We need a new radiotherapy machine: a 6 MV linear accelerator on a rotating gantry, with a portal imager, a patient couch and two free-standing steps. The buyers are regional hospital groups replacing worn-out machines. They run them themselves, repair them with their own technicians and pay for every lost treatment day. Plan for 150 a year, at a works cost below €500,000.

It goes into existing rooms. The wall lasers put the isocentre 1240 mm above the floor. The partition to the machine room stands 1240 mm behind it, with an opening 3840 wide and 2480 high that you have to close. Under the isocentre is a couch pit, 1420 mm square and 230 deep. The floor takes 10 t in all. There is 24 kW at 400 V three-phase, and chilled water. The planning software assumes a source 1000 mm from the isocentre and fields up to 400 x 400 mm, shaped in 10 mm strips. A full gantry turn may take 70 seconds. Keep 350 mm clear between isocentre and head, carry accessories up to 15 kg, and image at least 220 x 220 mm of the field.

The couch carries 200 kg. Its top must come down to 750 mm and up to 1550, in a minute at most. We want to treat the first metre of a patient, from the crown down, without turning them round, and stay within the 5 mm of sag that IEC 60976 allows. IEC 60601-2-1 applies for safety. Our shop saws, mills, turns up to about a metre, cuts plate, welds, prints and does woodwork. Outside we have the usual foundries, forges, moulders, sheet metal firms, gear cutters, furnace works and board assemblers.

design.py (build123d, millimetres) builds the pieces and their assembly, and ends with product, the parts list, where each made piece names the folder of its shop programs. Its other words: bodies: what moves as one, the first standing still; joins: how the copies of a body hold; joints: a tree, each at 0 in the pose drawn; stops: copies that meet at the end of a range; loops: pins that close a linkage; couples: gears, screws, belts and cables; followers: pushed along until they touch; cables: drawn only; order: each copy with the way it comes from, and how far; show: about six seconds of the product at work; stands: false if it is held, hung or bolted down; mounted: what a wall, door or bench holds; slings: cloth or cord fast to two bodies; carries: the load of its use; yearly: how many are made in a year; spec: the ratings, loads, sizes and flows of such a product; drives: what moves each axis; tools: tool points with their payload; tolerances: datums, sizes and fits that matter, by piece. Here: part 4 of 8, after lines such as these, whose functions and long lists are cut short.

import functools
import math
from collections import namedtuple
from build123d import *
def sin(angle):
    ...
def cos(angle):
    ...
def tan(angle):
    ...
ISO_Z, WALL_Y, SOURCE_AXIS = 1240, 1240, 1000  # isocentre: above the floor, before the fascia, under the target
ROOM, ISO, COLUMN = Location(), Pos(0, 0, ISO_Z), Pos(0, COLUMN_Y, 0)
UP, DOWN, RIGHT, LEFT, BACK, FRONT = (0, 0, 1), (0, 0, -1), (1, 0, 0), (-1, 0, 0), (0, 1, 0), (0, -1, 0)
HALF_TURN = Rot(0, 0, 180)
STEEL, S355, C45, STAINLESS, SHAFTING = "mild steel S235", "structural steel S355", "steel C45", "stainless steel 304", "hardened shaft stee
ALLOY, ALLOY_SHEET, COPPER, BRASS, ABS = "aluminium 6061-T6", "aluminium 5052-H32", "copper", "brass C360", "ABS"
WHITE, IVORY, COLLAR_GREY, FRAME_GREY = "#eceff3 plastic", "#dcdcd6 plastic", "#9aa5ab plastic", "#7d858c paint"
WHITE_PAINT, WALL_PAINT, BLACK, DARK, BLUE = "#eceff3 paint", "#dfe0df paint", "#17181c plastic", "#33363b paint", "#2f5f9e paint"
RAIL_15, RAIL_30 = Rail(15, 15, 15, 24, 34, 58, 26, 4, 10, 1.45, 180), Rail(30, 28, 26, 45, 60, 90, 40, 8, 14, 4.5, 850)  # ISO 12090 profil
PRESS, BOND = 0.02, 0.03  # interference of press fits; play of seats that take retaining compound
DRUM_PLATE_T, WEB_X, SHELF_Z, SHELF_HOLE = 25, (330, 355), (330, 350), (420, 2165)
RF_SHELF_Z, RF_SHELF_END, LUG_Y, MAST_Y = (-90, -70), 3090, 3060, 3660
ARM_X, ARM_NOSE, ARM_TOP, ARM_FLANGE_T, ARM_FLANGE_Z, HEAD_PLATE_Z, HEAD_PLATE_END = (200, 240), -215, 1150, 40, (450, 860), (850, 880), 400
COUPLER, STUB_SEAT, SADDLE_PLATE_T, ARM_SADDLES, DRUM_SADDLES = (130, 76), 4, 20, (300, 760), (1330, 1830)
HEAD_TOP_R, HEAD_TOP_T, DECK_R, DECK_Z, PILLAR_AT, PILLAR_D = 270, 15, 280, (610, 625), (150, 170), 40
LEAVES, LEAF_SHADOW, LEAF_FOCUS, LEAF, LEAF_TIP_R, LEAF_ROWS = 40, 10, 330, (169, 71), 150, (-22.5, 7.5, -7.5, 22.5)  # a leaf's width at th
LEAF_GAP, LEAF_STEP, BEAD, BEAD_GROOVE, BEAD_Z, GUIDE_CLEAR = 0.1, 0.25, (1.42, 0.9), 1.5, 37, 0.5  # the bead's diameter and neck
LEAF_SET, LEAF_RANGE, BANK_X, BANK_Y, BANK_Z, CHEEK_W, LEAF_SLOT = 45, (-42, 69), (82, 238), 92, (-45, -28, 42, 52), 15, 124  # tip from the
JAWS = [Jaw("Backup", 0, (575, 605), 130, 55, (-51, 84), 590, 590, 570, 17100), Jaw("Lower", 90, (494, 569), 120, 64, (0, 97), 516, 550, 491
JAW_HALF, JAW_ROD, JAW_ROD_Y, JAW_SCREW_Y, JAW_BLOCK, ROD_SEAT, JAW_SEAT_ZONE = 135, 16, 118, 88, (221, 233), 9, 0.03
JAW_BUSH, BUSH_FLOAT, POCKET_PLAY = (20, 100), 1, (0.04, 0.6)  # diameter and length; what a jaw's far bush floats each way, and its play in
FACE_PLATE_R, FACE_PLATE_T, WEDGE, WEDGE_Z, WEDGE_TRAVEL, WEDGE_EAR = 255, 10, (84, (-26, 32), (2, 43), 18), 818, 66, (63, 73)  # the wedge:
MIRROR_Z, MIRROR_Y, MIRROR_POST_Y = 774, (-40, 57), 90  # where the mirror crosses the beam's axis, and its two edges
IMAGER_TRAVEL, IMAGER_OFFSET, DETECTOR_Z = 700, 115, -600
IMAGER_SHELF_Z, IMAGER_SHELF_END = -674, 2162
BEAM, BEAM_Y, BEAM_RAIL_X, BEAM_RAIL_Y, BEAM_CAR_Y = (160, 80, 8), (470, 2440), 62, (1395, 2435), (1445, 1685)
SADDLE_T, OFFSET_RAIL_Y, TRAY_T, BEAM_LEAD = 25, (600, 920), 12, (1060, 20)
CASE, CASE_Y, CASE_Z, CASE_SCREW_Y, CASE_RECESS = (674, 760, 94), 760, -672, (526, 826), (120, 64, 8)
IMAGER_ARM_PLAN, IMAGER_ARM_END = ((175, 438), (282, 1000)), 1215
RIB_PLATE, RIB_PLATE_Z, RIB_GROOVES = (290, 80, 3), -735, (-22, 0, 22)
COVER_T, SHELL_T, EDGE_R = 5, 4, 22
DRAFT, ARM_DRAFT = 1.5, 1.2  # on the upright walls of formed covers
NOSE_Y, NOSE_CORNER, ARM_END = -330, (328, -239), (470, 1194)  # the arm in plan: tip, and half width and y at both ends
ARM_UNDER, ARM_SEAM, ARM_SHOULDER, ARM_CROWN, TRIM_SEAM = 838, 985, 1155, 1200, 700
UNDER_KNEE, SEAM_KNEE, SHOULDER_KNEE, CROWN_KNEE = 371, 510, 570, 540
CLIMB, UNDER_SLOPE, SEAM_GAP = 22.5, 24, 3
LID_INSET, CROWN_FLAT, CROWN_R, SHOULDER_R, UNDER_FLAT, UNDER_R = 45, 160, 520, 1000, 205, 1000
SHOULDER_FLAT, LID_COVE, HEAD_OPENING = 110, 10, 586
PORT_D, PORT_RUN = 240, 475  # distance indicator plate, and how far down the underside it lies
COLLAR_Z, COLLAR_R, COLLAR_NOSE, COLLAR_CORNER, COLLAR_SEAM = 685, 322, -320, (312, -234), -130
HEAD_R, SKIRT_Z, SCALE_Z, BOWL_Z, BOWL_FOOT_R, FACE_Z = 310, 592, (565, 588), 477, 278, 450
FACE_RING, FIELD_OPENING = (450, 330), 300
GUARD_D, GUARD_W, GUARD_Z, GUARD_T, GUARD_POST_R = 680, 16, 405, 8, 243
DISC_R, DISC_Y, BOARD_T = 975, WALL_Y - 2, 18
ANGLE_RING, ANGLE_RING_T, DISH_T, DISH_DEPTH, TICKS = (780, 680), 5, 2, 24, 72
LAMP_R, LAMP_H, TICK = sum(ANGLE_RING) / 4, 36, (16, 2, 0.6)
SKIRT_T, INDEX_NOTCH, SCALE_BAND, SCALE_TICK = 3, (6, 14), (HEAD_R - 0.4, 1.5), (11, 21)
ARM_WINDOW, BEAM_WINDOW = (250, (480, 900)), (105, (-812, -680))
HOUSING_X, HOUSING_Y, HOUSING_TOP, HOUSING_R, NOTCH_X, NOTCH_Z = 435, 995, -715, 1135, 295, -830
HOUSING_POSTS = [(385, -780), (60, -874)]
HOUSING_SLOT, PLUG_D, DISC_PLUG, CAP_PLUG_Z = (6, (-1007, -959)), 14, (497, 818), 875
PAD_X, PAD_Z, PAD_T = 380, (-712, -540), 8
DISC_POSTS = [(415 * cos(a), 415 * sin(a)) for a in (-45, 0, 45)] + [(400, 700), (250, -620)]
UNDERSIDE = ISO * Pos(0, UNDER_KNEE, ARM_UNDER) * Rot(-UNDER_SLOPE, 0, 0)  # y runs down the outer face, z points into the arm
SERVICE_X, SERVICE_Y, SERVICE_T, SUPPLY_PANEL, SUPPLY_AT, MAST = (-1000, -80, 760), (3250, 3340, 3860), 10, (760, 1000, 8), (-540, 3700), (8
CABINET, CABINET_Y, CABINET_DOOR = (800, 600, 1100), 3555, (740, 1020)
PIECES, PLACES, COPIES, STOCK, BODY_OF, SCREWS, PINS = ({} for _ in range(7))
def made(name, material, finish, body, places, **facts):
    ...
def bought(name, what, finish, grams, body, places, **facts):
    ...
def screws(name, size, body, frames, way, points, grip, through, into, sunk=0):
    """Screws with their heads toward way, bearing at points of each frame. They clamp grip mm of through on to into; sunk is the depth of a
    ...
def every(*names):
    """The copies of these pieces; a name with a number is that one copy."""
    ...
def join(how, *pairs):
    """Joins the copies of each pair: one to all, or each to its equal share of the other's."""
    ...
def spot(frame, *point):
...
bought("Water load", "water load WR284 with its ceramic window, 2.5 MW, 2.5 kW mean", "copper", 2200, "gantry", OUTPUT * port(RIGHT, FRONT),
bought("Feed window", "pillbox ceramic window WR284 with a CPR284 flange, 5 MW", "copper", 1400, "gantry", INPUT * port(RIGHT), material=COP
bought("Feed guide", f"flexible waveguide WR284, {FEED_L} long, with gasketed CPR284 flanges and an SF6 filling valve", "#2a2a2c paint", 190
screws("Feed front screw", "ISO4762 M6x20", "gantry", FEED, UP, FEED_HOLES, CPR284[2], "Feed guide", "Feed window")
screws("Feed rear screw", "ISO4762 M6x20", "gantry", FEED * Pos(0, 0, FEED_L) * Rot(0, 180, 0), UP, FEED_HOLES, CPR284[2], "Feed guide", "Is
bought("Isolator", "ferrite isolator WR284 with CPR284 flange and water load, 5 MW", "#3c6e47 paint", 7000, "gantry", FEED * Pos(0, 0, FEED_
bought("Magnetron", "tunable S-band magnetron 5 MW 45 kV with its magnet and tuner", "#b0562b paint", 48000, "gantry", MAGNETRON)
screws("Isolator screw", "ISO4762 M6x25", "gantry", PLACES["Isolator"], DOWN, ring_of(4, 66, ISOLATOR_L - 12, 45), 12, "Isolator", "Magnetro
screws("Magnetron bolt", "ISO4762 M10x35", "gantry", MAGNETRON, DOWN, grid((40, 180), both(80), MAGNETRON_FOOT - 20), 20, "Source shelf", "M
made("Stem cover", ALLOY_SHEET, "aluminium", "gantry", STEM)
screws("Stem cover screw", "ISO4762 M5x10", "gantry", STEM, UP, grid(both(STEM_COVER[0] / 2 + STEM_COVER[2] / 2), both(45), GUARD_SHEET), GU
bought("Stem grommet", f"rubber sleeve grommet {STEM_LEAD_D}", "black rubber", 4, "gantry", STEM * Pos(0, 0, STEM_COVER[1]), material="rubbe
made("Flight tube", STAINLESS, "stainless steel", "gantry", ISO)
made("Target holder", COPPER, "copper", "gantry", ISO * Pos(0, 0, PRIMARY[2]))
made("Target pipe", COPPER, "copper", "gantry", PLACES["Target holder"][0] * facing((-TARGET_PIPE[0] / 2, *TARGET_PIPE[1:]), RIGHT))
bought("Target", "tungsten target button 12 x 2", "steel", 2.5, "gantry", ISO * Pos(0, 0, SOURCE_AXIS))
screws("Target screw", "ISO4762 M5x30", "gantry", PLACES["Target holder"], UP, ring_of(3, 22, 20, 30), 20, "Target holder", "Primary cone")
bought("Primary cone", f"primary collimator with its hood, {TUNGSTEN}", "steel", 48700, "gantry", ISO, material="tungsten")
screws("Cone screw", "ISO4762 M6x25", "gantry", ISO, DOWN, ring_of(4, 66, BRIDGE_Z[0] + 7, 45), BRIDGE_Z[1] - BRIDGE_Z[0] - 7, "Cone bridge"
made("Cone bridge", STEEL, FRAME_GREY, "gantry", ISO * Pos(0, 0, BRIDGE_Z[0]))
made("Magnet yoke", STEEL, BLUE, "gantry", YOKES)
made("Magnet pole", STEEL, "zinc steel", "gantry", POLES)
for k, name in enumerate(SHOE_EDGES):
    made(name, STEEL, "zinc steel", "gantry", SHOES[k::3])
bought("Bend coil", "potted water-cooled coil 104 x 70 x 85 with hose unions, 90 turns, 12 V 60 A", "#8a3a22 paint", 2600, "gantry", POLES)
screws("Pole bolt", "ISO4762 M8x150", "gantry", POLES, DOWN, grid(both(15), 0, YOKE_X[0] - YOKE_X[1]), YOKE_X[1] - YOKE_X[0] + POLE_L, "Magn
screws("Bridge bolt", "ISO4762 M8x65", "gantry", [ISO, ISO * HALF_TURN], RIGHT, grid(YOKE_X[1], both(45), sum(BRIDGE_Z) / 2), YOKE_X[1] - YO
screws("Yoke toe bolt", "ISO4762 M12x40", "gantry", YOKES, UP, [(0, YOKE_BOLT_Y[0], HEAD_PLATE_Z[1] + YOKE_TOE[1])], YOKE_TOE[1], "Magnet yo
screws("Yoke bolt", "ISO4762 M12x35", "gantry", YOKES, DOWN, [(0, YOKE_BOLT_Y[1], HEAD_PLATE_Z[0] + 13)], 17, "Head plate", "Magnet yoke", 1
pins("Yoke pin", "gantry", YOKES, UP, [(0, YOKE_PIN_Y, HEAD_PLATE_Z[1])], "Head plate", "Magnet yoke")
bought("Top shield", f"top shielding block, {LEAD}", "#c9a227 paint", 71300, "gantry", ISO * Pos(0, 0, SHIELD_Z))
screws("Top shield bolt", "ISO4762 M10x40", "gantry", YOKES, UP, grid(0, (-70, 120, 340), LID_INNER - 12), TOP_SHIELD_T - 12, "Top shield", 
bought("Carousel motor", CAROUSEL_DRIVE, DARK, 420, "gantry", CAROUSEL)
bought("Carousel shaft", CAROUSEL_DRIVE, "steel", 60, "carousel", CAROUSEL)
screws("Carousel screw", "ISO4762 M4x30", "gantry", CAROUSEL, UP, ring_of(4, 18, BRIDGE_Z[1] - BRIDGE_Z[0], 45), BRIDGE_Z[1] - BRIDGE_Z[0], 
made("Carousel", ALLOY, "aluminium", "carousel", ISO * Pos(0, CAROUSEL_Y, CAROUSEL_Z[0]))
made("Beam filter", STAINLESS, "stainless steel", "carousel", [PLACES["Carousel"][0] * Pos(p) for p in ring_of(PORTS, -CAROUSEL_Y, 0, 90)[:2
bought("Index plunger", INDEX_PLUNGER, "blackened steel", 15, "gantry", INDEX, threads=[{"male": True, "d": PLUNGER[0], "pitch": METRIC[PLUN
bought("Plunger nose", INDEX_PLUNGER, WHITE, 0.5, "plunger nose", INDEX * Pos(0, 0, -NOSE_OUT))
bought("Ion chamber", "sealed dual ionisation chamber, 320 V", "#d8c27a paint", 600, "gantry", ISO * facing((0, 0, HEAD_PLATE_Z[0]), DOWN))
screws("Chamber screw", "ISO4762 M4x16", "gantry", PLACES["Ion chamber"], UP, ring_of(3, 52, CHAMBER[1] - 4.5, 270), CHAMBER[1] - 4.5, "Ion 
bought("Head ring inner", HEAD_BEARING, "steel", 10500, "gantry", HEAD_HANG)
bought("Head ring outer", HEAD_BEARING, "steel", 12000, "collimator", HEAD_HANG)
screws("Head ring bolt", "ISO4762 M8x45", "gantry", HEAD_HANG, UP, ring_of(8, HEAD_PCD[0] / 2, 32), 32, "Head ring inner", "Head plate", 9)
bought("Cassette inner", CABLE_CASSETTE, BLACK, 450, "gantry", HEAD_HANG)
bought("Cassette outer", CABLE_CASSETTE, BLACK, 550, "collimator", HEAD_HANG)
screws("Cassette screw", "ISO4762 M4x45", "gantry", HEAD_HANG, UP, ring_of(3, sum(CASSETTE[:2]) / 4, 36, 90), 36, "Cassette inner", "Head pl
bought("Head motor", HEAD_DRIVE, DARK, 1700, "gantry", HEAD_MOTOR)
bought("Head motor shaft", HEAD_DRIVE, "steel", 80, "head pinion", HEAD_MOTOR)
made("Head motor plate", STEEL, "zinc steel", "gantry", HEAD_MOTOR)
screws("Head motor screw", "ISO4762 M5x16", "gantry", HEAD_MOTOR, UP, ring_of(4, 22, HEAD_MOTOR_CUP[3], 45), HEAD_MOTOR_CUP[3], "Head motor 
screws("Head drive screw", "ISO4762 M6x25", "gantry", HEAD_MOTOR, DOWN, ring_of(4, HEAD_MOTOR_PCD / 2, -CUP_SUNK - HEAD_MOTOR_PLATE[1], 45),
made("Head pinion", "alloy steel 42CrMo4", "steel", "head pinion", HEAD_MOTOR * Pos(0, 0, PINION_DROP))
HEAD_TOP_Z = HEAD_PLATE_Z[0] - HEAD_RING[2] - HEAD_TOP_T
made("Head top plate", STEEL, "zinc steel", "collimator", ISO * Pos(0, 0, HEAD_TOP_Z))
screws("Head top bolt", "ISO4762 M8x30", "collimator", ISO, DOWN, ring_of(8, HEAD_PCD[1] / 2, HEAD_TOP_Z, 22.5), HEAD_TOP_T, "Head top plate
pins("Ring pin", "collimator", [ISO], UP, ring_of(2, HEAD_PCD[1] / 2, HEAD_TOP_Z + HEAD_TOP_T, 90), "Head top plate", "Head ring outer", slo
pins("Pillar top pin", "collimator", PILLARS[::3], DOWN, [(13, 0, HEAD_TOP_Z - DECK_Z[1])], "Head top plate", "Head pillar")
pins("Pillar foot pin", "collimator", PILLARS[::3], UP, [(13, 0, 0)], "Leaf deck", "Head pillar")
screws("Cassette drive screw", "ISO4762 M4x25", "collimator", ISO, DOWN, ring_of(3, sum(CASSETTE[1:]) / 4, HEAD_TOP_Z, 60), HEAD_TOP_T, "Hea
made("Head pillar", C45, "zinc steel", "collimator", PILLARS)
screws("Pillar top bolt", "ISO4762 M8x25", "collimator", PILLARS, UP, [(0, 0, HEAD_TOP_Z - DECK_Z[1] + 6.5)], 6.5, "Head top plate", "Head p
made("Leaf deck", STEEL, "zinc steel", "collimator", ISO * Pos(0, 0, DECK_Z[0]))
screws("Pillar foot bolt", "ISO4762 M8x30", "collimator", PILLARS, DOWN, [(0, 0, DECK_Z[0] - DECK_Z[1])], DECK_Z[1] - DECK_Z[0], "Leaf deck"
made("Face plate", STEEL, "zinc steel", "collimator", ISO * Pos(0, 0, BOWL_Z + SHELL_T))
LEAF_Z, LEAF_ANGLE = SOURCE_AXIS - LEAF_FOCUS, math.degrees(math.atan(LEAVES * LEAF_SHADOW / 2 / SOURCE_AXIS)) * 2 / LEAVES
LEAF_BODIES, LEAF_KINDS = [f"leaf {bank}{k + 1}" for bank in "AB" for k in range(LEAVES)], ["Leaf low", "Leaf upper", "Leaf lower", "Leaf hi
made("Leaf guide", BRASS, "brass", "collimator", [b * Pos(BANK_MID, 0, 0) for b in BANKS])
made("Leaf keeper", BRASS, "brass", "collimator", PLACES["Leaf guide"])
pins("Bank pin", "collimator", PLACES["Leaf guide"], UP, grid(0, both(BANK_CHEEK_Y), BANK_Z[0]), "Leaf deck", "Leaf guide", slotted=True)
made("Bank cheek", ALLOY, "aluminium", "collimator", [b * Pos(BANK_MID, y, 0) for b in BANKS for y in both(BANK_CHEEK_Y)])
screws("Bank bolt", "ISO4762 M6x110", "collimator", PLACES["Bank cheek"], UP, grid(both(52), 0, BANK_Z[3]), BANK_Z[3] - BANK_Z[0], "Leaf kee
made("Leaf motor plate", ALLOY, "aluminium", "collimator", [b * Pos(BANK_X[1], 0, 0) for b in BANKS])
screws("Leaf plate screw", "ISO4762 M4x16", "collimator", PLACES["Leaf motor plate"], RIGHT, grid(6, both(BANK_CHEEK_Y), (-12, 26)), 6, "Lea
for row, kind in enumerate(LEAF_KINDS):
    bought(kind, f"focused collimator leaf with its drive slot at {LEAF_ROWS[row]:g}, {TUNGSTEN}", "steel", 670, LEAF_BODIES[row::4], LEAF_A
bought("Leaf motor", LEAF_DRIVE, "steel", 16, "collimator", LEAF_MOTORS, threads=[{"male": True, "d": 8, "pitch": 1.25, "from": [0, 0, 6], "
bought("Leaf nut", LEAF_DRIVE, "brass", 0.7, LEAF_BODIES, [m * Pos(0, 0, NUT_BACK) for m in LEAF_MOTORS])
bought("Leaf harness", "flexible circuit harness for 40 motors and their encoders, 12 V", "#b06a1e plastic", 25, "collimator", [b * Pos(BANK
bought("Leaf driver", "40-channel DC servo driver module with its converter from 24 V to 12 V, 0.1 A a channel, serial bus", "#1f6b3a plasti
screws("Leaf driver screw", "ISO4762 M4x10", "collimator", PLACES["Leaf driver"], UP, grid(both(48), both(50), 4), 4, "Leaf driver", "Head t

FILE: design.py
def leaf(row):
    """A taper toward the target, with a step at half height that overlaps the next leaf, a bead along each edge, a rounded tip,
    and a slot for the lead screw with the nut's seat at its mouth."""
    long, half = LEAF[0], LEAF[1] / 2
    flank = lambda z: (LEAF_FOCUS - z) * tan(LEAF_ANGLE / 2) - LEAF_GAP / 2
    sides = [(s * (flank(s * z) + step), s * z) for s in (1, -1) for z, step in ((-half, -LEAF_STEP), (LEAF_GAP, -LEAF_STEP), (LEAF_GAP, LEAF_STEP), (half, LEAF_STEP))]
    with BuildPart() as part:
        with BuildSketch(side(0)):
            outline(*sides)
            patch(BEAD[1] / 2, BEAD_Z)
            with Locations(*[(0, z) for z in both(BEAD_Z)]):
                Circle(BEAD[0] / 2)
        extrude(amount=long)
        with BuildSketch(Plane.XZ):
            with Locations((LEAF_TIP_R, 0)):
                Circle(LEAF_TIP_R)
            window((long - LEAF_SLOT, long), (row - 1.6, row + 1.6))
            window((long - 8, long), (row - 2.5, row + 2.5))
        extrude(amount=5, both=True, mode=Mode.INTERSECT)
    return part.part


def make_leaf_low():
    return leaf(LEAF_ROWS[0])


def make_leaf_upper():
    return leaf(LEAF_ROWS[1])


def make_leaf_lower():
    return leaf(LEAF_ROWS[2])


def make_leaf_high():
    return leaf(LEAF_ROWS[3])


def make_leaf_motor():
    """Its screw ends in a collar that stops the nut."""
    stop = LEAF_RANGE[0] - LEAF_RANGE[1] - 8
    with BuildPart() as part:
        lathe((0, stop - 2), (1.4, stop - 2), (1.4, stop), (1, stop), (1, 0), (4, 0), (4, 6), (5, 6), (5, 40), (0, 40))
    return part.part


def make_leaf_nut():
    with BuildPart() as part:
        block(1.4, 2.45, (-8, 0))
        bore(2.06, 8, way=DOWN)
    return part.part


def make_leaf_harness():
    with BuildPart() as part:
        block((0, 1), 74, (-29, 42))
    return part.part


def make_leaf_driver():
    with BuildPart() as part:
        block(55, 57, (0, 4))
        block(40, 42, (4, 24))
        screw_holes("Leaf driver", part)
    return part.part


# ---------------------------------------------------------------- two pairs of jaws
JAW_FRAMES = [[ISO * Rot(0, 0, j.turn + a) for a in (0, 180)] for j in JAWS]
JAW_BODIES = [[f"{j.name.lower()} jaw {n}" for n in (1, 2)] for j in JAWS]
JAW_DRIVE = "geared DC motor 28 mm 24 V 20 W, 280 rpm, with self-locking screw Tr 8 x 1.5, nut, two potentiometers and end switches"
for j, frames, bodies in zip(JAWS, JAW_FRAMES, JAW_BODIES):
    bought(f"{j.name} jaw", f"{j.name.lower()} collimator jaw with its bush seat bored to a position of {JAW_SEAT_ZONE}, {TUNGSTEN}", "steel", j.grams, bodies, [f * Pos(j.set, 0, 0) for f in frames], material="tungsten")
    made(f"{j.name} block", ALLOY, "aluminium", "collimator", [f * Pos(JAW_BLOCK[0], 0, 0) for f in frames])
    bought(f"{j.name} motor", JAW_DRIVE, DARK, 260, "collimator", [f * facing((JAW_BLOCK[0], JAW_SCREW_Y, j.screw_z), RIGHT) for f in frames],
           threads=[{"male": True, "d": 16, "pitch": 2, "from": [0, 0, JAW_BLOCK[1] - JAW_BLOCK[0]], "to": [0, 0, 0]}])
bought("Jaw nut", JAW_DRIVE, "bronze", 12, sum(JAW_BODIES, []), [m * Pos(0, 0, j.set - j.span[1]) for j in JAWS for m in PLACES[f"{j.name} motor"]])
made("Jaw rod", SHAFTING, "steel", "collimator", [frames[0] * facing((0, y, j.rod_z), RIGHT) for j, frames in zip(JAWS, JAW_FRAMES) for y in both(JAW_ROD_Y)])
# The bush beside a jaw's screw guides it: it is pressed in, and its bore is sized last. The far bush only keeps the jaw from turning about that rod:
# it floats sideways in a greased pocket, captive on its own rod, so that the distance between the rods is free.
bought("Jaw bush", "sintered bronze bush 16 x 20 x 100", "bronze", 75, [b for b in sum(JAW_BODIES, []) for _ in "lr"],
       [f * facing((j.set + x, y, j.rod_z), LEFT) for j, frames in zip(JAWS, JAW_FRAMES) for f in frames for x, y in zip((j.long, (j.long + JAW_BUSH[1]) / 2), both(JAW_ROD_Y))])
screws("Backup block screw", "ISO4762 M6x50", "collimator", PLACES["Backup block"], DOWN, grid(6, both(50), JAWS[0].block_z), DECK_Z[0] - JAWS[0].block_z, "Backup block", "Leaf deck")
screws("Lower block screw", "ISO4762 M6x30", "collimator", PLACES["Lower block"], UP, grid(6, (-100, 0, 100), DECK_Z[1]), DECK_Z[1] - DECK_Z[0], "Leaf deck", "Lower block")
screws("Face screw", "ISO4762 M5x16", "collimator", PLACES["Lower block"], DOWN, grid(6, both(55), JAWS[1].block_z - 4.5), 4.5, "Face plate", "Lower block", 5.5)


def jaw(j):
    """Its face is rounded, so that a ray from the target touches it at every opening. The far bush's pocket is eroded into its side."""
    radius = 2 * (j.z[1] - j.z[0])
    pocket_high, pocket_long = JAW_BUSH[0] + PRESS + POCKET_PLAY[0], JAW_BUSH[1] + POCKET_PLAY[1]
    with BuildPart() as part:
        with BuildSketch(Plane.XZ):
            with Locations((radius, sum(j.z) / 2)):
                Circle(radius)
            patch((0, j.long / 2), j.z, mode=Mode.INTERSECT)
            patch((j.long / 2, j.long), j.z)
        extrude(amount=JAW_HALF, both=True)
        bore(JAW_BUSH[0] - PRESS, j.long, (0, JAW_ROD_Y, j.rod_z), way=RIGHT)
        bore(JAW_ROD + 2 * BUSH_FLOAT, j.long, (0, -JAW_ROD_Y, j.rod_z), way=RIGHT)
        with BuildSketch(face_on(JAW_BUSH[0] / 2 + BUSH_FLOAT - JAW_ROD_Y)):
            with Locations((j.long / 2, j.rod_z)):
                Rectangle(pocket_long, pocket_high)
        extrude(amount=JAW_HALF, mode=Mode.SUBTRACT)
        bore(12 - PRESS, j.long, (0, JAW_SCREW_Y, j.screw_z), way=RIGHT)
    return part.part


def jaw_block(j):
    thick = JAW_BLOCK[1] - JAW_BLOCK[0]
    with BuildPart() as part:
        block((0, thick), JAW_HALF, (j.block_z, DECK_Z[0]))
        bore(JAW_ROD - 1.5 * PRESS, ROD_SEAT, *grid(0, both(JAW_ROD_Y), j.rod_z), way=RIGHT)
        bore(10, thick, *grid(0, both(JAW_ROD_Y), j.rod_z), way=RIGHT)
        bore(16, thick, (0, JAW_SCREW_Y, j.screw_z), way=RIGHT)
        screw_holes(f"{j.name} block", part)
    return part.part


def jaw_motor(j):
    stop, thick = j.span[0] - j.span[1] - 20, JAW_BLOCK[1] - JAW_BLOCK[0]
    with BuildPart() as part:
        lathe((0, stop - 3), (5.5, stop - 3), (5.5, stop), (4, stop), (4, 0), (8, 0), (8, thick), (14, thick), (14, thick + 34), (0, thick + 34))
    return part.part


def make_backup_jaw():
    return jaw(JAWS[0])


def make_lower_jaw():
    return jaw(JAWS[1])


def make_backup_block():
    return jaw_block(JAWS[0])


def make_lower_block():
    return jaw_block(JAWS[1])


def make_backup_motor():
    return jaw_motor(JAWS[0])


def make_lower_motor():
    return jaw_motor(JAWS[1])


def make_jaw_nut():
    with BuildPart() as part:
        boss(12 + PRESS, 20, way=DOWN)
        bore(8.06, 20, way=DOWN)
    return part.part


def make_jaw_rod():
    """It is shut in between the floors of its two seats."""
    with BuildPart() as part:
        boss(JAW_ROD, 2 * (JAW_BLOCK[0] + ROD_SEAT), (0, 0, -JAW_BLOCK[0] - ROD_SEAT))
    return part.part


def make_jaw_bush():
    return plain_ring(JAW_BUSH[0] + PRESS, JAW_ROD + 0.06, JAW_BUSH[1])


# ---------------------------------------------------------------- wedge and field optics
WEDGE_SLIDE, WEDGE_X = "electric linear actuator 24 V 10 W, 66 mm stroke, self-locking, with end switches", 110
bought("Wedge slide", WEDGE_SLIDE, "aluminium", 700, "collimator", ISO * facing((WEDGE_X, 0, HEAD_TOP_Z), DOWN))
bought("Wedge carriage", WEDGE_SLIDE, DARK, 150, "wedge", ISO * facing((WEDGE_X, WEDGE_TRAVEL, HEAD_TOP_Z), DOWN))
screws("Wedge slide screw", "ISO4762 M5x20", "collimator", PLACES["Wedge slide"], UP, grid(0, (-205, 95), 12), 12, "Wedge slide", "Head top plate")
bought("Wedge", f"60 degree wedge filter, {TUNGSTEN}", "steel", 2100, "wedge", ISO * Pos(0, WEDGE_TRAVEL, WEDGE_Z), material="tungsten")
screws("Wedge screw", "ISO4762 M4x12", "wedge", PLACES["Wedge"], UP, grid(sum(WEDGE_EAR) / 2, both(6), 6), 6, "Wedge", "Wedge carriage")
# The mirror lies at 45 degrees, and the pupil of lamp and camera is as far from it as the target is: both look down the beam from the target's place.
PUPIL_Y = MIRROR_Z - SOURCE_AXIS
bought("Field mirror", "polyester film mirror on its adjustable mount, with crosswires", "chrome", 300, "collimator", ISO)
screws("Mirror screw", "ISO4762 M4x16", "collimator", ISO, UP, grid(both(50), MIRROR_POST_Y + 18, DECK_Z[1] + 6), 6, "Field mirror", "Leaf deck")
bought("Leaf camera", "CCD camera and 100 W field lamp behind one beam splitter and lens, 24 V 5 A", DARK, 800, "collimator", ISO * Pos(0, PUPIL_Y, DECK_Z[1]))
screws("Camera screw", "ISO4762 M4x16", "collimator", PLACES["Leaf camera"], UP, grid(both(58), -25, 6), 6, "Leaf camera", "Leaf deck")


def make_wedge_slide():
    """Its y runs against the room's; the carriage rides between two end blocks."""
    with BuildPart() as part:
        block(15, (-215, 105), (0, 12))
        block(9, (-150, 40), (12, 18))
        block(13, (-150, 40), (18, 24))
        block(15, (-WEDGE_TRAVEL - 30, -190), (0, 28))
        block(15, (30, 45), (0, 28))
        screw_holes("Wedge slide", part)
    return part.part


def make_wedge_carriage():
    """Its riser holds the wedge above the mirror."""
    with BuildPart() as part:
        block(20, 30, (12.5, 30))
        block(9.04, 30, (0, 18), Mode.SUBTRACT)
        block(13.04, 30, (17.96, 24.04), Mode.SUBTRACT)
        block((WEDGE_EAR[0] - WEDGE_X, -20), 12, (18, 30))
        block([x - WEDGE_X for x in WEDGE_EAR], 12, (HEAD_TOP_Z - WEDGE_Z, 30))
        screw_holes("Wedge carriage", part)
    return part.part


def make_wedge():
    """It covers 300 along its slope and 400 across it, and takes 9 % off the dose each centimetre: 60 degrees at 6 MV. Its thick end hangs over the mirror's low side."""
    wide, (thin_y, thick_y), (thin, thick), back = WEDGE
    with BuildPart() as part:
        with BuildSketch(Plane.YZ):
            outline((thin_y, back), (thick_y, back), (thick_y, back - thick), (thin_y, back - thin))
        extrude(amount=wide / 2, both=True)
        block((wide / 2, wide / 2 + 6), 12, (0, back))
        block((wide / 2, WEDGE_EAR[1]), 12, (0, 6))
        screw_holes("Wedge", part)
    return part.part


def make_field_mirror():
    """The film is drawn thicker than it is"""
    (top, foot), post, deck = [(y, MIRROR_Z - y) for y in MIRROR_Y], MIRROR_POST_Y, DECK_Z[1]
    with BuildPart() as part:
        block(60, (post, post + 26), (deck, deck + 6))
        with BuildSketch(Plane.YZ):
            outline((post, deck), (post + 8, deck), (post + 8, foot[1] + 6), (foot[0] - 4, foot[1] + 6), (top[0] + 1, top[1] + 1), top, foot, (post, foot[1]))
        extrude(amount=60, both=True)
        screw_holes("Field mirror", part)
    return part.part


def make_leaf_camera():
    """Its origin lies under the lens's pupil."""
    eye_z = MIRROR_Z - DECK_Z[1]
    with BuildPart() as part:
        block(66, (-40, -10), (0, 6))
        block(30, (-36, -14), (0, eye_z))
        block(45, (-40, -12), (eye_z - 50, eye_z + 14))
        boss(28, 22, (0, -12, eye_z), way=BACK)
        screw_holes("Leaf camera", part)
    return part.part


LEAF_COPIES = [f"{LEAF_KINDS[k % 4]}-{k // 4 + 1}" for k in range(2 * LEAVES)]
join("glue", *zip(every("Leaf nut"), LEAF_COPIES))
join("solder", ("Leaf harness", "Leaf motor"))
join("press", *[(name, tight) for name, (tight, *_) in PINS.items()])
JAW_COPIES, BLOCK_COPIES = every("Backup jaw", "Lower jaw"), every("Backup block", "Lower block")
join("press", *zip(JAW_COPIES, every("Jaw bush")[::2]), *zip(JAW_COPIES, every("Jaw nut")),
     *[(rod, BLOCK_COPIES[k // 2 * 2 + end]) for k, rod in enumerate(every("Jaw rod")) for end in (0, 1)])


# ---------------------------------------------------------------- imager
BEAM_TOP = IMAGER_SHELF_Z - RAIL_30.total
TRAY_Z = BEAM_TOP + SADDLE_T + RAIL_15.total
BEAM_RAIL_MID, BEAM_RAIL_L, OFFSET_RAIL_L = sum(BEAM_RAIL_Y) / 2, BEAM_RAIL_Y[1] - BEAM_RAIL_Y[0], 2 * IMAGER_OFFSET + RAIL_15.car_long + 20
made("Imager beam", S355, WHITE_PAINT, "imager arm", ISO)
guide("Imager", RAIL_30, BEAM_RAIL_L, ("imager arm", "gantry"), [ISO * facing((x, BEAM_RAIL_MID, BEAM_TOP), UP, BACK) for x in both(BEAM_RAIL_X)],
      [y - BEAM_RAIL_MID for y in BEAM_CAR_Y], (-400, -160, 0, 160, 320, 480), "Imager beam", "Imager shelf", 20)
bought("Beam grommet", f"rubber sleeve grommet {BEAM_LEAD[1]}", "black rubber", 2, "imager arm", ISO * Pos(0, BEAM_LEAD[0], BEAM_TOP), material="rubber")
made("Imager saddle", ALLOY, "aluminium", "imager arm", ISO)
screws("Saddle screw", "ISO4762 M8x25", "imager arm", ISO, UP, grid(both(55), (660, 860), BEAM_TOP + 16), 16, "Imager saddle", "Imager beam", SADDLE_T - 16)
guide("Offset", RAIL_15, OFFSET_RAIL_L, ("imager arm", "imager panel"), [ISO * Pos(0, y, BEAM_TOP + SADDLE_T) for y in OFFSET_RAIL_Y], [0], both(60, 120),
      "Imager saddle", "Imager tray", TRAY_T, "profile rail guide with end buffers and 650 N spring clamp, freed by 24 V,", 5)
made("Imager tray", ALLOY, "aluminium", "imager panel", ISO * Pos(0, CASE_Y, TRAY_Z))
bought("Detector", "amorphous silicon flat panel detector 410 x 410, 24 V 40 W", "#4a4d52 paint", 21000, "imager panel", ISO * Pos(0, IMAGER_TRAVEL, TRAY_Z + TRAY_T))
screws("Detector screw", "ISO4762 M6x16", "imager panel", PLACES["Detector"], DOWN, grid(both(240), both(240), -5.5), 5.5, "Imager tray", "Detector", 6.5)
made("Imager case", ABS, WHITE, "imager panel", ISO * Pos(0, CASE_Y, CASE_Z))
# The case floats on four sprung mounts, whose switches lie in the touch guard's chain
CASE_MOUNTS, MOUNT_RISE = [ISO * Pos(0, sum(CASE_SCREW_Y) / 2, 0) * t * Pos(CASE[0] / 2, y, TRAY_Z + TRAY_T) for t in (ROOM, HALF_TURN) for y in both((CASE_SCREW_Y[1] - CASE_SCREW_Y[0]) / 2)], TRAY_Z + TRAY_T - CASE_Z
bought("Case mount", "sprung cover mount, 4 mm of travel every way, with 24 V NC switch", "#d9d9d6 plastic", 30, "imager panel", CASE_MOUNTS)
screws("Mount screw", "ISO4762 M4x12", "imager panel", CASE_MOUNTS, UP, grid(-36, both(9), 4), 4, "Case mount", "Imager tray")
screws("Case screw", "ISO7380 M6x16", "imager panel", [m * Pos(0, 0, -MOUNT_RISE) * Rot(0, -DRAFT, 0) for m in CASE_MOUNTS], RIGHT, [(0, 0, MOUNT_RISE + 7)], SHELL_T, "Imager case", "Case mount")
made("Imager arm cover", ABS, WHITE, "imager arm", ISO)
screws("Imager cover screw", "ISO7380 M6x12", "imager arm", ISO, DOWN, grid(both(45), (520, 900), BEAM_TOP - BEAM[1] - SHELL_T), SHELL_T, "Imager arm cover", "Imager beam")
ARM_COVER_Z = BEAM_TOP - BEAM[1] - SHELL_T
made("Ribbed plate", ABS, WHITE, "imager arm", ISO * Pos(0, IMAGER_ARM_PLAN[0][1], ARM_COVER_Z) * Rot(DRAFT, 0, 0) * facing((0, 0, RIB_PLATE_Z - ARM_COVER_Z), FRONT))


def make_imager_beam():
    with BuildPart() as part:
        with BuildSketch(face_on(BEAM_Y[1])), Locations((0, BEAM_TOP - BEAM[1] / 2)):
            box_tube(*BEAM)
        extrude(amount=BEAM_Y[1] - BEAM_Y[0])
        bore(BEAM_LEAD[1], BEAM[2], (0, BEAM_LEAD[0], BEAM_TOP), way=DOWN)  # detector lead
        screw_holes("Imager beam", part)
    return part.part


def make_beam_grommet():
    return grommet(BEAM_LEAD[1], BEAM[2])


def make_imager_rail():
    return rail("Imager rail", RAIL_30, BEAM_RAIL_L)


def make_imager_carriage():
    return carriage("Imager carriage", RAIL_30)


def make_imager_saddle():
    with BuildPart() as part:
        with BuildSketch(level(BEAM_TOP)):
            patch(170, (OFFSET_RAIL_Y[0] - 30, OFFSET_RAIL_Y[1] + 30), 10)
            window(130, (700, 820), 20)
        extrude(amount=SADDLE_T)
        screw_holes("Imager saddle", part)
    return part.part


def make_offset_rail():
    with BuildPart() as part:
        add(rail("Offset rail", RAIL_15, OFFSET_RAIL_L))
        for s in (1, -1):
            block((s * (OFFSET_RAIL_L / 2 - 10), s * OFFSET_RAIL_L / 2), 12, (0, 20))
    return part.part


def make_offset_carriage():
    return carriage("Offset carriage", RAIL_15)


def make_imager_tray():
    with BuildPart() as part:
        with BuildSketch():
            patch(CASE[0] / 2 - SHELL_T - 6, CASE[1] / 2 - SHELL_T - 6, 40)
            window(200, (-110, 110), 25)
            window(IMAGER_OFFSET + 20, (270, 340), 20)  # the detector's lead rises through it
        extrude(amount=TRAY_T)
        screw_holes("Imager tray", part, ["Mount screw"])
    return part.part


def make_detector():
    with BuildPart() as part:
        block(270, (-270, 300), (0, DETECTOR_Z - TRAY_Z - TRAY_T - 1))
        block(205, 205, (0, DETECTOR_Z - TRAY_Z - TRAY_T))
        screw_holes("Detector", part)
    return part.part


def make_case_mount():
    wall = [(-SHELL_T - (MOUNT_RISE + z) * tan(DRAFT), z) for z in (0, 16)]
    with BuildPart() as part:
        with BuildSketch(Plane.XZ):
            outline((-44, 0), *wall, (-28, 16), (-28, 4), (-44, 4))
        extrude(amount=15, both=True)
        screw_holes("Case mount", part)
    return part.part


def case_skin(inset):
    """A finger recess with walls at 45 degrees is sunk into its top, near the rear edge."""
    (wide, long, deep), grown = CASE_RECESS, inset * tan(22.5)
    with BuildPart() as skin:
        add(rounded_box(*CASE, 45, 16, DRAFT, inset))
        with BuildSketch(level(CASE[2] - inset)), Locations((0, CASE[1] / 2 - long)):
            RectangleRounded(wide + 2 * grown, long + 2 * grown, 20 + grown)
        extrude(amount=-deep, taper=45, mode=Mode.SUBTRACT)
        fillet(skin.faces().sort_by(Axis.Z)[-1].inner_wires()[0].edges(), 10 - inset)
        fillet(skin.faces().filter_by(Plane.XY).sort_by(Axis.Z)[-2].edges(), 4 + inset)
    return skin.part


def make_imager_case():
    with BuildPart() as part:
        add(case_skin(0))
        add(case_skin(SHELL_T), mode=Mode.SUBTRACT)
        block(500, 500, (0, 200), Mode.INTERSECT)
        screw_holes("Imager case", part)
    return part.part


@functools.cache
def imager_arm_skin(inset):
    (x0, y0), (x1, y1) = IMAGER_ARM_PLAN
    with BuildPart() as part:
        with BuildSketch(level(ARM_COVER_Z + inset)) as plan:
            outline((x0, y0), (x1, y1), (x1, 1290), (-x1, 1290), (-x1, y1), (-x0, y0))
            fillet(corners(plan, (x1, y1), (-x1, y1)), 300)
            fillet(corners(plan, (x0, y0), (-x0, y0), (x1, 1290), (-x1, 1290)), 26)
            if inset:
                offset(amount=-inset)
        extrude(amount=155 - inset, taper=-DRAFT)
        fillet(part.edges().group_by(Axis.Z)[0], 18 - inset)
    return part.part


def make_imager_arm_cover():
    with BuildPart() as part:
        add(imager_arm_skin(0))
        add(imager_arm_skin(SHELL_T), mode=Mode.SUBTRACT)
        block(400, (0, IMAGER_ARM_END), (-900, CASE_Z - 5), Mode.INTERSECT)
        screw_holes("Imager arm cover", part)
    return part.part


def make_ribbed_plate():
    wide, high, thick = RIB_PLATE
    with BuildPart() as part:
        with BuildSketch():
            patch(wide / 2, high / 2, 6)
        extrude(amount=thick)
        for y in RIB_GROOVES:
            block(wide / 2, (y - 3, y + 3), (thick - 1, thick), Mode.SUBTRACT)
    return part.part


join("glue", ("Beam grommet", "Imager beam"), ("Ribbed plate", "Imager arm cover"))


# ---------------------------------------------------------------- gantry covers
def arm_plan(inset, tuck):
    """The arm seen from above: a bowed nose, and sides that open toward the drum. Behind the seam's knee they turn in by tuck."""
    (x0, y0), (x1, y1) = NOSE_CORNER, ARM_END
    flank = [(x0 + (x1 - x0) * (y - y0) / (y1 - y0) - tuck * (y - SEAM_KNEE), y) for y in [SEAM_KNEE] * (tuck > 0) + [1500]]
    with BuildSketch() as plan:
        with BuildLine():
            ThreePointArc((-x0, y0), (0, NOSE_Y), (x0, y0))
            Polyline((x0, y0), *flank, *[(-x, y) for x, y in flank[::-1]], (-x0, y0))
        make_face()
        offset(amount=-inset, kind=Kind.INTERSECTION)
    return plan.sketch


def crowned(flat, radius, inset, knee, z, slope, way=1):
    """All that lies under a crowned roof (over a bowed floor, if way is -1) that falls at slope from its knee."""
    r, reach = radius - inset, min(600, flat + 0.8 * radius)
    edge = (reach, way * (math.sqrt(r * r - (reach - flat) ** 2) - radius))
    with BuildPart() as roof:
        with BuildSketch(Plane(Pos(0, knee, z) * Rot(90 - slope, 0, 0))):
            with BuildLine():
                Line((-flat, -way * inset), (flat, -way * inset))
                TangentArc((flat, -way * inset), edge, tangent=(1, 0))
                TangentArc((-flat, -way * inset), (-edge[0], edge[1]), tangent=(-1, 0))
                Polyline(edge, (reach, -way * 1500), (-reach, -way * 1500), (-edge[0], edge[1]))
            make_face()
        extrude(amount=2000, both=True)
    return roof.part


def arm_block(plan_inset, bottom, top, lean, limits, edge, tuck=0):
    """A drafted block of the arm's plan, cut by roofs or floors, and swelled by the radius of its edges."""
    with BuildPart() as part:
        extrude(Pos(0, 0, bottom) * arm_plan(plan_inset, tuck), amount=top - bottom, dir=UP)
        draft([f for f in part.faces() if abs(f.normal_at().Z) < 0.5], level(ARM_SEAM), lean)
        for limit in limits:
            add(limit, mode=Mode.INTERSECT)
        offset(amount=edge, kind=Kind.ARC)
    return part.part


@functools.cache
def arm_top_skin(inset):
    """Shoulder and raised lid of the arm, inset from the outer face."""
    shoulder = [crowned(SHOULDER_FLAT, SHOULDER_R, EDGE_R, SHOULDER_KNEE, ARM_SHOULDER, slope) for slope in (0, CLIMB)]
    crown = [crowned(CROWN_FLAT, CROWN_R, EDGE_R, CROWN_KNEE, ARM_CROWN, slope) for slope in (0, CLIMB)]
    end = ARM_END[1] + 110
    body = arm_block(EDGE_R, 400, 1300, ARM_DRAFT, shoulder, EDGE_R - inset, 2 * tan(CLIMB) * tan(ARM_DRAFT))
    lid = arm_block(EDGE_R + LID_INSET, 450, 1300, 2 * ARM_DRAFT, crown, EDGE_R - inset)
    with BuildPart() as part:
        for layer in (body, lid):
            split(layer, face_on(end), mode=Mode.ADD)
        fillet(sorted((edge for edge in part.edges(Select.NEW) if edge.center().Y < end - 1), key=lambda edge: edge.center().Y + edge.center().X / 100), LID_COVE + inset)
    return part.part


@functools.cache
def arm_under_skin(inset):
    """Level underside at the head and bowed underside toward the drum, inset from the outer face."""
    belly = crowned(UNDER_FLAT, UNDER_R, EDGE_R, UNDER_KNEE, ARM_UNDER, UNDER_SLOPE, -1)
    with BuildPart() as part:
        add(arm_block(EDGE_R, ARM_UNDER + EDGE_R, 1060, -ARM_DRAFT, [], EDGE_R - inset))
        add(arm_block(EDGE_R, 200, 1040, -ARM_DRAFT, [belly], EDGE_R - inset))
    return part.part


def seam_side(lift, far, end=ARM_END[1]):
    """All on one side of the arm's seam, up to height far, and short of the root trim."""
    knee = SEAM_KNEE + lift * tan(CLIMB / 2)
    with BuildPart() as part:
        with BuildSketch(Plane.YZ):
            outline((-500, ARM_SEAM + lift), (knee, ARM_SEAM + lift), (end, ARM_SEAM + lift - (end - knee) * tan(CLIMB)), (end, far), (-500, far))
        extrude(amount=700, both=True)
    return part.part


made("Arm top cover", ABS, WHITE, "gantry", ISO)


def make_arm_top_cover():
    with BuildPart() as part:
        add(arm_top_skin(0))
        add(seam_side(SEAM_GAP / 2, 1400), mode=Mode.INTERSECT)
        add(arm_top_skin(COVER_T), mode=Mode.SUBTRACT)
        screw_holes("Arm top cover", part)
    return part.part


made("Arm lower cover", ABS, WHITE, "gantry", ISO)


def make_arm_lower_cover():
    with BuildPart() as part:
        add(arm_under_skin(0))
        add(arm_under_skin(COVER_T), mode=Mode.SUBTRACT)
        add(seam_side(-SEAM_GAP / 2, 300), mode=Mode.INTERSECT)
        bore(HEAD_OPENING, 20, (0, 0, ARM_UNDER - 5))
        bore(40, 20, spot(ISO.inverse() * UNDERSIDE, 0, PORT_RUN, -5), way=turned(UNDERSIDE, UP))  # light of the distance indicator
        screw_holes("Arm lower cover", part)
    return part.part


made("Indicator plate", ALLOY_SHEET, "#8f918c paint", "gantry", UNDERSIDE * Pos(0, PORT_RUN, -3))


def make_indicator_plate():
    with BuildPart() as part:
        with BuildSketch():
            Circle(PORT_D / 2)
            SlotOverall(80, 18, rotation=90, mode=Mode.SUBTRACT)
        extrude(amount=3)
        screw_holes("Indicator plate", part)
    return part.part


made("Root trim", "MDF", WHITE_PAINT, "gantry", [ISO * Pos(0, DISC_Y - 21, 0) * turn for turn in (ROOM, HALF_TURN)])


def make_root_trim():
    """Half of the flange where the arm meets the disc."""
    x, top, low = ARM_END[0] + 9, 960, 452
    with BuildPart() as part:
        with BuildSketch(face_on(21)) as half:
            with BuildLine():
                Line((0, low), (0, top))
                TangentArc((0, top), (x, top - 105), tangent=(1, 0))
                Line((x, top - 105), (x, low + 34))
                TangentArc((0, low), (x, low + 34), tangent=(1, 0))
            make_face()
            fillet(half.vertices().group_by(Axis.X)[-1], EDGE_R)
            window(ARM_WINDOW[0], ARM_WINDOW[1], 12)
            eye(10, (x + 4, TRIM_SEAM))  # a flute carries the covers' seam on to the disc
        extrude(amount=42)
    return part.part

def collar_plan(inset):
    """Bowed front, straight cheeks and a round back."""
    x, y = COLLAR_CORNER
    lean = math.degrees(math.atan2(y, x) + math.acos(COLLAR_R / math.hypot(x, y)))
    touch = (COLLAR_R * cos(lean), COLLAR_R * sin(lean))
    with BuildSketch() as plan:
        with BuildLine():
            ThreePointArc((-x, y), (0, COLLAR_NOSE), (x, y))
            Line((x, y), touch)
            ThreePointArc(touch, (0, COLLAR_R), (-touch[0], touch[1]))
            Line((-touch[0], touch[1]), (-x, y))
        make_face()
        fillet(corners(plan, (x, y), (-x, y)), EDGE_R)
        if inset:
            offset(amount=-inset)
    return plan.sketch


@functools.cache
def collar_skin(inset):
    with BuildPart() as part:
        extrude(Pos(0, 0, COLLAR_Z - 30) * collar_plan(inset - 30 * tan(DRAFT)), amount=ARM_UNDER - inset - COLLAR_Z + 30, dir=UP, taper=DRAFT)
        fillet(part.edges().group_by(Axis.Z)[-1], 12 - inset)
    return part.part


def collar(name, ys):
    """Its opening passes the leaf motors and the jaws' leads, so that the whole collar drops off by four screws."""
    with BuildPart() as part:
        add(collar_skin(0))
        add(collar_skin(SHELL_T), mode=Mode.SUBTRACT)
        block(400, ys, (COLLAR_Z + 0.15, 900), Mode.INTERSECT)
        bore(HEAD_OPENING, 20, (0, 0, ARM_UNDER - 10))
        screw_holes(name, part)
    return part.part


made("Collar front", ABS, COLLAR_GREY, "gantry", ISO)
made("Collar rear", ABS, COLLAR_GREY, "gantry", ISO)


def make_collar_front():
    return collar("Collar front", (-400, COLLAR_SEAM - 1))


def make_collar_rear():
    return collar("Collar rear", (COLLAR_SEAM + 1, 400))


made("Collar floor", ABS, COLLAR_GREY, "gantry", ISO * Pos(0, 0, COLLAR_Z - SHELL_T))


def make_collar_floor():
    with BuildPart() as part:
        with BuildSketch():
            add(collar_plan(0))
            eye(2 * HEAD_R - 8)
        extrude(amount=SHELL_T)
    return part.part


made("Head skirt", ALLOY_SHEET, WHITE_PAINT, "gantry", ISO * Pos(0, 0, SKIRT_Z))


def make_head_skirt():
    """The fixed band under the collar, with the index notch that the collimator scale is read against."""
    with BuildPart() as part:
        with BuildSketch():
            Circle(HEAD_R)
            eye(2 * (HEAD_R - SKIRT_T))
        extrude(amount=COLLAR_Z - SHELL_T - SKIRT_Z)
        block(INDEX_NOTCH[0] / 2, (-HEAD_R - 1, -HEAD_R + 5), (0, INDEX_NOTCH[1]), Mode.SUBTRACT)
    return part.part


LATCH_LEAD_Z = BOWL_Z + 32
BOWL_KNEE = (HEAD_R - 2 - (SCALE_Z[1] - SCALE_Z[0] + 12) * tan(DRAFT), SCALE_Z[0] - 12)


@functools.cache
def bowl_skin(inset):
    foot, knee, rim = (BOWL_FOOT_R, BOWL_Z), BOWL_KNEE, (HEAD_R - 2 + 40 * tan(DRAFT), SCALE_Z[1] + 40)
    with BuildPart() as part:
        with BuildSketch(Plane.XZ) as half:
            outline((-50, BOWL_Z), foot, knee, rim, (-50, rim[1]))
            fillet(corners(half, foot), 18)
            fillet(corners(half, knee), 40)
            if inset:
                offset(amount=-inset)
            patch((0, 400), (0, SCALE_Z[1] + 25), mode=Mode.INTERSECT)
        revolve(axis=Axis.Z)
    return part.part


made("Head bowl", ABS, IVORY, "collimator", ISO)


def make_head_bowl():
    with BuildPart() as part:
        add(bowl_skin(0))
        add(bowl_skin(SHELL_T), mode=Mode.SUBTRACT)
        block(400, 400, (0, SCALE_Z[1]), Mode.INTERSECT)
        bore(FIELD_OPENING, 20, (0, 0, BOWL_Z - 5))
        bore(6.6, SHELL_T, *ring_of(3, GUARD_POST_R, BOWL_Z, 30))
        for way in (RIGHT, BACK, LEFT, FRONT):  # behind the latches, for their leads
            bore(6, 25, Vector(way) * (BOWL_FOOT_R - 3) + Vector(0, 0, LATCH_LEAD_Z), way=way)
        screw_holes("Head bowl", part)
    return part.part


made("Collimator scale", ALLOY_SHEET, "#d5d8ee paint", "collimator", ISO * Pos(0, 0, SCALE_Z[0]))


def make_collimator_scale():
    with BuildPart() as part:
        with BuildSketch():
            Circle(SCALE_BAND[0])
            eye(2 * (SCALE_BAND[0] - SCALE_BAND[1]))
        extrude(amount=SCALE_Z[1] - SCALE_Z[0])
        with Locations((0, 0, sum(SCALE_TICK) / 2)), PolarLocations(SCALE_BAND[0], TICKS):
            Box(0.6, 0.2, SCALE_TICK[1] - SCALE_TICK[0], mode=Mode.SUBTRACT)
    return part.part


BOWL_LEAN = math.degrees(math.atan((BOWL_KNEE[0] - BOWL_FOOT_R) / (BOWL_KNEE[1] - BOWL_Z)))
bought("Accessory latch", "accessory coding and release switch 24 V", BLACK, 90, "collimator", [ISO * Rot(0, 0, a) for a in (0, 90, 180, 270)])


def make_accessory_latch():
    """It stands on the cone of the bowl."""
    with BuildPart() as part:
        with Locations(Pos(BOWL_FOOT_R, 0, BOWL_Z) * Rot(0, BOWL_LEAN, 0) * Pos(2, 0, 42)):
            Box(12, 46, 50)
            with Locations((7, 0, 0)):
                Box(6, 26, 14, mode=Mode.SUBTRACT)
        add(bowl_skin(0), mode=Mode.SUBTRACT)
    return part.part


made("Accessory ring", ALLOY, "#3b3a36 paint", "collimator", ISO * Pos(0, 0, BOWL_Z - 25))


def make_accessory_ring():
    """An applicator or tray hangs on its four M8 holes and is clocked by two pins in its 10 H7 holes."""
    with BuildPart() as part:
        with BuildSketch():
            Circle(FACE_RING[0] / 2)
            eye(FACE_RING[1])
            eye(8, *ring_of(4, sum(FACE_RING) / 4, 0, 45))
            eye(10, *ring_of(2, sum(FACE_RING) / 4, 0, 90))
        extrude(amount=25)
        screw_holes("Accessory ring", part)
    return part.part


made("Touch guard", ALLOY, WHITE_PAINT, "collimator", ISO * Pos(0, 0, GUARD_Z))


def make_touch_guard():
    with BuildPart() as part:
        with BuildSketch():
            Circle(GUARD_D / 2)
            eye(GUARD_D - 2 * GUARD_W)
            with PolarLocations((GUARD_POST_R + GUARD_D / 2 - 20) / 2, 3, 30):
                SlotCenterToCenter(GUARD_D / 2 - 20 - GUARD_POST_R, 24)
        extrude(amount=GUARD_T)
        screw_holes("Touch guard", part)
    return part.part


made("Disc half", "MDF", WALL_PAINT, "gantry", [ISO * Pos(0, DISC_Y + BOARD_T / 2, 0) * turn for turn in (ROOM, HALF_TURN)])


def make_disc_half():
    with BuildPart() as part:
        with BuildSketch(face_on(BOARD_T / 2)):
            Circle(DISC_R)
            patch((0, DISC_R), DISC_R, mode=Mode.INTERSECT)
            eye(ANGLE_RING[1] + 10)
            window(*ARM_WINDOW, 12)
            window(*BEAM_WINDOW, 12)
            eye(22, *HOUSING_POSTS)
            eye(12, *[(0, z) for z in both(LAMP_R)])
            eye(PLUG_D, DISC_PLUG)
        extrude(amount=BOARD_T)
        screw_holes("Disc half", part)
    return part.part


bought("Disc plug", f"ribbed blanking plug {PLUG_D} x 10", BLACK, 1.5, "gantry", [ISO * facing((x, DISC_Y, DISC_PLUG[1]), FRONT) for x in both(DISC_PLUG[0])], material="polyethylene")


def make_disc_plug():
    return blanking_plug(10)


DISH = ISO * facing((0, DISC_Y, 0), BACK)
made("Centre dish", "aluminium 1050-H14", WALL_PAINT, "gantry", DISH)


def dish_line():
    """Radius and depth along the dish's hidden face, from the middle to the rim."""
    return [(0, DISH_DEPTH), (ANGLE_RING[1] / 2 - 110, DISH_DEPTH), (ANGLE_RING[1] / 2 - 5, 0), (ANGLE_RING[0] / 2, 0)]


def make_centre_dish():
    line = dish_line()
    with BuildPart() as part:
        lathe(*line, *[(r, z - DISH_T) for r, z in line[::-1]])
        bore(8, DISH_T, *grid(0, both(LAMP_R), 0), way=DOWN)
        bore(8, DISH_T, (0, 0, line[0][1]), way=DOWN)  # it marks the gantry's axis
    return part.part


RING = ISO * facing((0, DISC_Y - DISH_T, 0), FRONT)
made("Angle ring", "acrylic", "#3d3438 plastic", "gantry", RING)


def tick_angles():
    """A tick every 5 degrees, but none under the two lamps."""
    return [a for a in (360 * k / TICKS for k in range(TICKS)) if abs(cos(a)) > 0.22]


def make_angle_ring():
    with BuildPart() as part:
        with BuildSketch():
            Circle(ANGLE_RING[0] / 2)
            eye(ANGLE_RING[1])
            eye(8, *[(0, y) for y in both(LAMP_R)])
        extrude(amount=ANGLE_RING_T)
        with BuildSketch(level(ANGLE_RING_T)):
            with Locations(*[Rot(0, 0, a) * Pos(LAMP_R + 2 + TICK[0] / 2, 0) for a in tick_angles()]):
                SlotCenterToCenter(*TICK[:2])
        extrude(amount=-TICK[2], mode=Mode.SUBTRACT)
    return part.part


bought("Scale lamp", "amber LED light tile 24 V 1 W", "#ff9a4d plastic", 30, "gantry", [RING * Rot(0, 0, a) * Pos(0, 0, ANGLE_RING_T) for a in (0, 180)])


def make_scale_lamp():
    with BuildPart() as part:
        with BuildSketch():
            SlotArc(Edge.make_circle(LAMP_R, start_angle=81, end_angle=99), LAMP_H)
        extrude(amount=3)
    return part.part


made("Imager pad", ABS, WHITE, "gantry", ISO)


def make_imager_pad():
    with BuildPart() as part:
        with BuildSketch(face_on(DISC_Y)):
            patch(PAD_X, PAD_Z, 15)
            window(*BEAM_WINDOW, 12)
        extrude(amount=PAD_T)
        screw_holes("Imager pad", part)
    return part.part


@functools.cache
def housing_skin(inset):
    """The right half of the imager housing, run on past the middle and past the disc."""
    with BuildPart() as part:
        with BuildSketch(face_on(DISC_Y + 30)) as front:
            Circle(HOUSING_R)
            patch((-90, HOUSING_X), (-HOUSING_R - 1, HOUSING_TOP), mode=Mode.INTERSECT)
            window((-100, NOTCH_X), (NOTCH_Z, 0))
            fillet(corners(front, (NOTCH_X, NOTCH_Z)), 15)
            fillet(corners(front, (NOTCH_X, HOUSING_TOP), (HOUSING_X, HOUSING_TOP), (HOUSING_X, -1050), (-90, NOTCH_Z), (-90, -HOUSING_R)), 42)
            if inset:
                offset(amount=-inset)
        extrude(amount=DISC_Y + 30 - HOUSING_Y - inset, taper=DRAFT)
        fillet(part.faces().sort_by(Axis.Y)[0].edges(), 30 - inset)
    return part.part


made("Imager housing right", ABS, WHITE, "gantry", ISO)
made("Imager housing left", ABS, WHITE, "gantry", ISO)


def make_imager_housing_right():
    with BuildPart() as part:
        add(housing_skin(0))
        add(housing_skin(SHELL_T), mode=Mode.SUBTRACT)
        block((1, 500), (0, DISC_Y - 1), 1300, Mode.INTERSECT)
        with BuildSketch(face_on(HOUSING_Y + 10)):  # half of the slot in the seam
            patch(*HOUSING_SLOT, 3)
        extrude(amount=15, mode=Mode.SUBTRACT)
        screw_holes("Imager housing right", part)
    return part.part


def make_imager_housing_left():
    with BuildPart() as part:
        add(mirror(make_imager_housing_right(), Plane.YZ, mode=Mode.PRIVATE))
    return part.part


# ---------------------------------------------------------------- fixings of the covers
screws("Lid screw", "ISO7380 M6x20", "gantry", ISO, UP, grid(both(80), (-40, 300), ARM_CROWN), COVER_T, "Arm top cover", "Top shield")

screws("Slope screw", "ISO7380 M6x20", "gantry", PLACES["Arm saddle"], FRONT, grid(both(40), -LID_OVER_GUIDE, SADDLE_PLATE_T / 2), COVER_T, "Arm top cover", "Arm saddle")
screws("Indicator plate screw", "ISO7380 M6x25", "gantry", PLACES["Indicator plate"], DOWN, grid(both(95), 0, 0), 3 + COVER_T, "Indicator plate, Arm lower cover", "Indicator bar")
screws("Collar screw", "ISO7380 M6x25", "gantry", ISO, DOWN, grid(both(sum(ARM_X) / 2), both(203), ARM_UNDER - SHELL_T), SHELL_T + COVER_T, "Collar front, Collar rear, Arm lower cover", "Arm side")
screws("Accessory screw", "ISO4762 M6x30", "collimator", ISO, DOWN, ring_of(6, sum(FACE_RING) / 4, BOWL_Z - 17), 17 + SHELL_T, "Accessory ring, Head bowl", "Face plate", 8)
bought("Guard post", "sprung touch guard post with 24 V NC switch", "#d9d9d6 plastic", 45, "collimator", [ISO * facing(p, DOWN) for p in ring_of(3, GUARD_POST_R, BOWL_Z, 30)],
       threads=[{"male": True, "d": 6, "pitch": 1, "from": [0, 0, 0], "to": [0, 0, -13]}])
screws("Guard screw", "ISO7380 M5x16", "collimator", PLACES["Guard post"], UP, [(0, 0, BOWL_Z - GUARD_Z)], GUARD_T, "Touch guard", "Guard post")
DISC_BACK, HOUSING_INNER = DISC_Y + BOARD_T, HOUSING_Y + SHELL_T
for name, points in (("Disc", DISC_POSTS), ("Housing", HOUSING_POSTS)):
    made(f"{name} post", ALLOY, "aluminium", "gantry", [ISO * facing((s * x, DRUM_FRONT, z), FRONT) for s in (1, -1) for x, z in points])
screws("Post screw", "ISO4762 M8x40", "gantry", PLACES["Disc post"] + PLACES["Housing post"], DOWN, [(0, 0, -DRUM_PLATE_T)], DRUM_PLATE_T, "Drum front", "Disc post, Housing post")
screws("Disc screw", "ISO4762 M6x25", "gantry", PLACES["Disc post"], UP, [(0, 0, DRUM_FRONT - DISC_Y - 7)], BOARD_T - 7, "Disc half", "Disc post", 7)
screws("Housing screw", "ISO7380 M6x16", "gantry", PLACES["Housing post"], UP, [(0, 0, DRUM_FRONT - HOUSING_Y)], SHELL_T, "Imager housing right", "Housing post")


def make_guard_post():
    with BuildPart() as part:
        lathe((0, -13), (3, -13), (3, 0), (9, 0), (9, 34), (6, 36), (6, BOWL_Z - GUARD_Z - GUARD_T), (0, BOWL_Z - GUARD_Z - GUARD_T))
        screw_holes("Guard post", part)
    return part.part


def post(name, length):
    with BuildPart() as part:
        boss(20, length)
        screw_holes(name, part)
    return part.part


def make_disc_post():
    return post("Disc post", DRUM_FRONT - DISC_BACK)


def make_housing_post():
    return post("Housing post", DRUM_FRONT - HOUSING_INNER)


join("glue", ("Collar floor", "Collar front"), ("Collar floor", "Collar rear"), ("Collar floor", "Head skirt"), ("Head bowl", "Collimator scale"), ("Head bowl", "Accessory latch"),
     ("Disc half", "Root trim"), ("Centre dish", "Angle ring"), ("Angle ring", "Scale lamp"))
join("press", ("Disc plug", "Disc half"))
join("glue", ("Centre dish", "Disc half"), ("Imager pad", "Disc half"))  # hook-and-loop tape, so that each half comes off


# ---------------------------------------------------------------- service frame and electrical units
SUPPLY = facing((*SUPPLY_AT, SERVICE_T + SUPPLY_PANEL[1] / 2), FRONT)
made("Service plate", STEEL, FRAME_GREY, "ground", ROOM)
made("Supply panel", STEEL, FRAME_GREY, "ground", SUPPLY)
made("Cable mast", S355, FRAME_GREY, "ground", Pos(0, MAST_Y, SERVICE_T))
# The panel and the drive supply stand in a shut cabinet, out of reach of hands and of the water beside it. It is earthed by its feet, on masked pads.
bought("Cabinet", "floor-standing sheet steel enclosure 800 x 600 x 1100, IP55, with locked front and rear doors, cable glands and an open floor", "#b9bcbf paint", 55000, "ground", Pos(SUPPLY_AT[0], CABINET_Y, SERVICE_T))
screws("Cabinet screw", "ISO4762 M8x12", "ground", PLACES["Cabinet"], UP, grid(both(CABINET[0] / 2 + 16), both(200), 3), 3, "Cabinet", "Service plate")
Case = namedtuple("Case", "wide long high screw foot")
CASES, BAY_X, DECK_TOP = {}, 590, Pos(0, 0, SERVICE_T)


def cased(name, what, finish, kg, body, places, size, base, screw=5):
    """A unit in a case of its own, which two ears hold down on base."""
    case = CASES[name] = Case(*size, screw, 3 if screw < 8 else 8)
    bought(name, what, finish, round(1000 * kg), body, places)
    xs = both(case.wide / 2 - 3 * screw) if case.wide > 100 else 0
    screws(f"{name} screw", f"ISO4762 M{screw}x{length_for(case.foot + max(screw, 6.5))}", body, PLACES[name], UP, grid(xs, both(case.long / 2 + 2 * screw), case.foot), case.foot, name, base)


def case_of(name):
    c = CASES[name]
    with BuildPart() as part:
        block(c.wide / 2, c.long / 2, (0, c.high))
        fillet(part.edges().filter_by(Axis.Y).group_by(Axis.Z)[-1], c.screw)
        block(c.wide / 2, c.long / 2 + 4 * c.screw, (0, c.foot))
        screw_holes(name, part)
    return part.part


def on_drum(x, y, z):
    return ISO * Pos(x, y, z)


cased("Mains unit", "enclosure with main switch, breakers, residual current trip, earth bar and cable glands, 400 V three-phase 50 A, IP54", "#b9bcbf plastic", 4, "ground", SUPPLY * Pos(-250, 370, 0), (200, 160, 110), "Supply panel")
cased("Contactor", "contactor 3-pole 400 V 50 A, coil 24 V 8 W", DARK, 1.1, "ground", SUPPLY * Pos(-50, 370, 0), (80, 120, 100), "Supply panel")
cased("Control supply", "power supply 400 V to 24 V 20 A", "aluminium", 1.6, "ground", SUPPLY * Pos(110, 370, 0), (100, 160, 120), "Supply panel")
PANEL_REAR = SUPPLY * Pos(0, 0, -SUPPLY_PANEL[2])
cased("Beam contactor", "contactor 3-pole 400 V 32 A, coil 24 V 8 W", DARK, 1.1, "ground", PANEL_REAR * Pos(-110, 330, 0) * Rot(0, 180, 0), (80, 120, 100), "Supply panel")
cased("Safety relay", "two-channel safety controller 24 V with inputs for door interlock, console stop, touch guards and override key", "#d8b21e plastic", 0.6, "ground",
      PANEL_REAR * Pos(200, 330, 0) * Rot(0, 180, 0), (90, 110, 100), "Supply panel")
cased("Lowering battery", "emergency lowering unit 48 V 7 Ah with charger and hold-to-run input", DARK, 11, "ground", PANEL_REAR * Pos(-270, -150, 0) * Rot(0, 180, 0), (180, 170, 120), "Supply panel")
cased("Power amplifier", "servo amplifier 180 V 10 A, 20 A peak, with brake output and serial bus", BLUE, 2.6, "ground", [SUPPLY * Pos(x, 40, 0) for x in (-140, -270)], (90, 220, 160), "Supply panel")
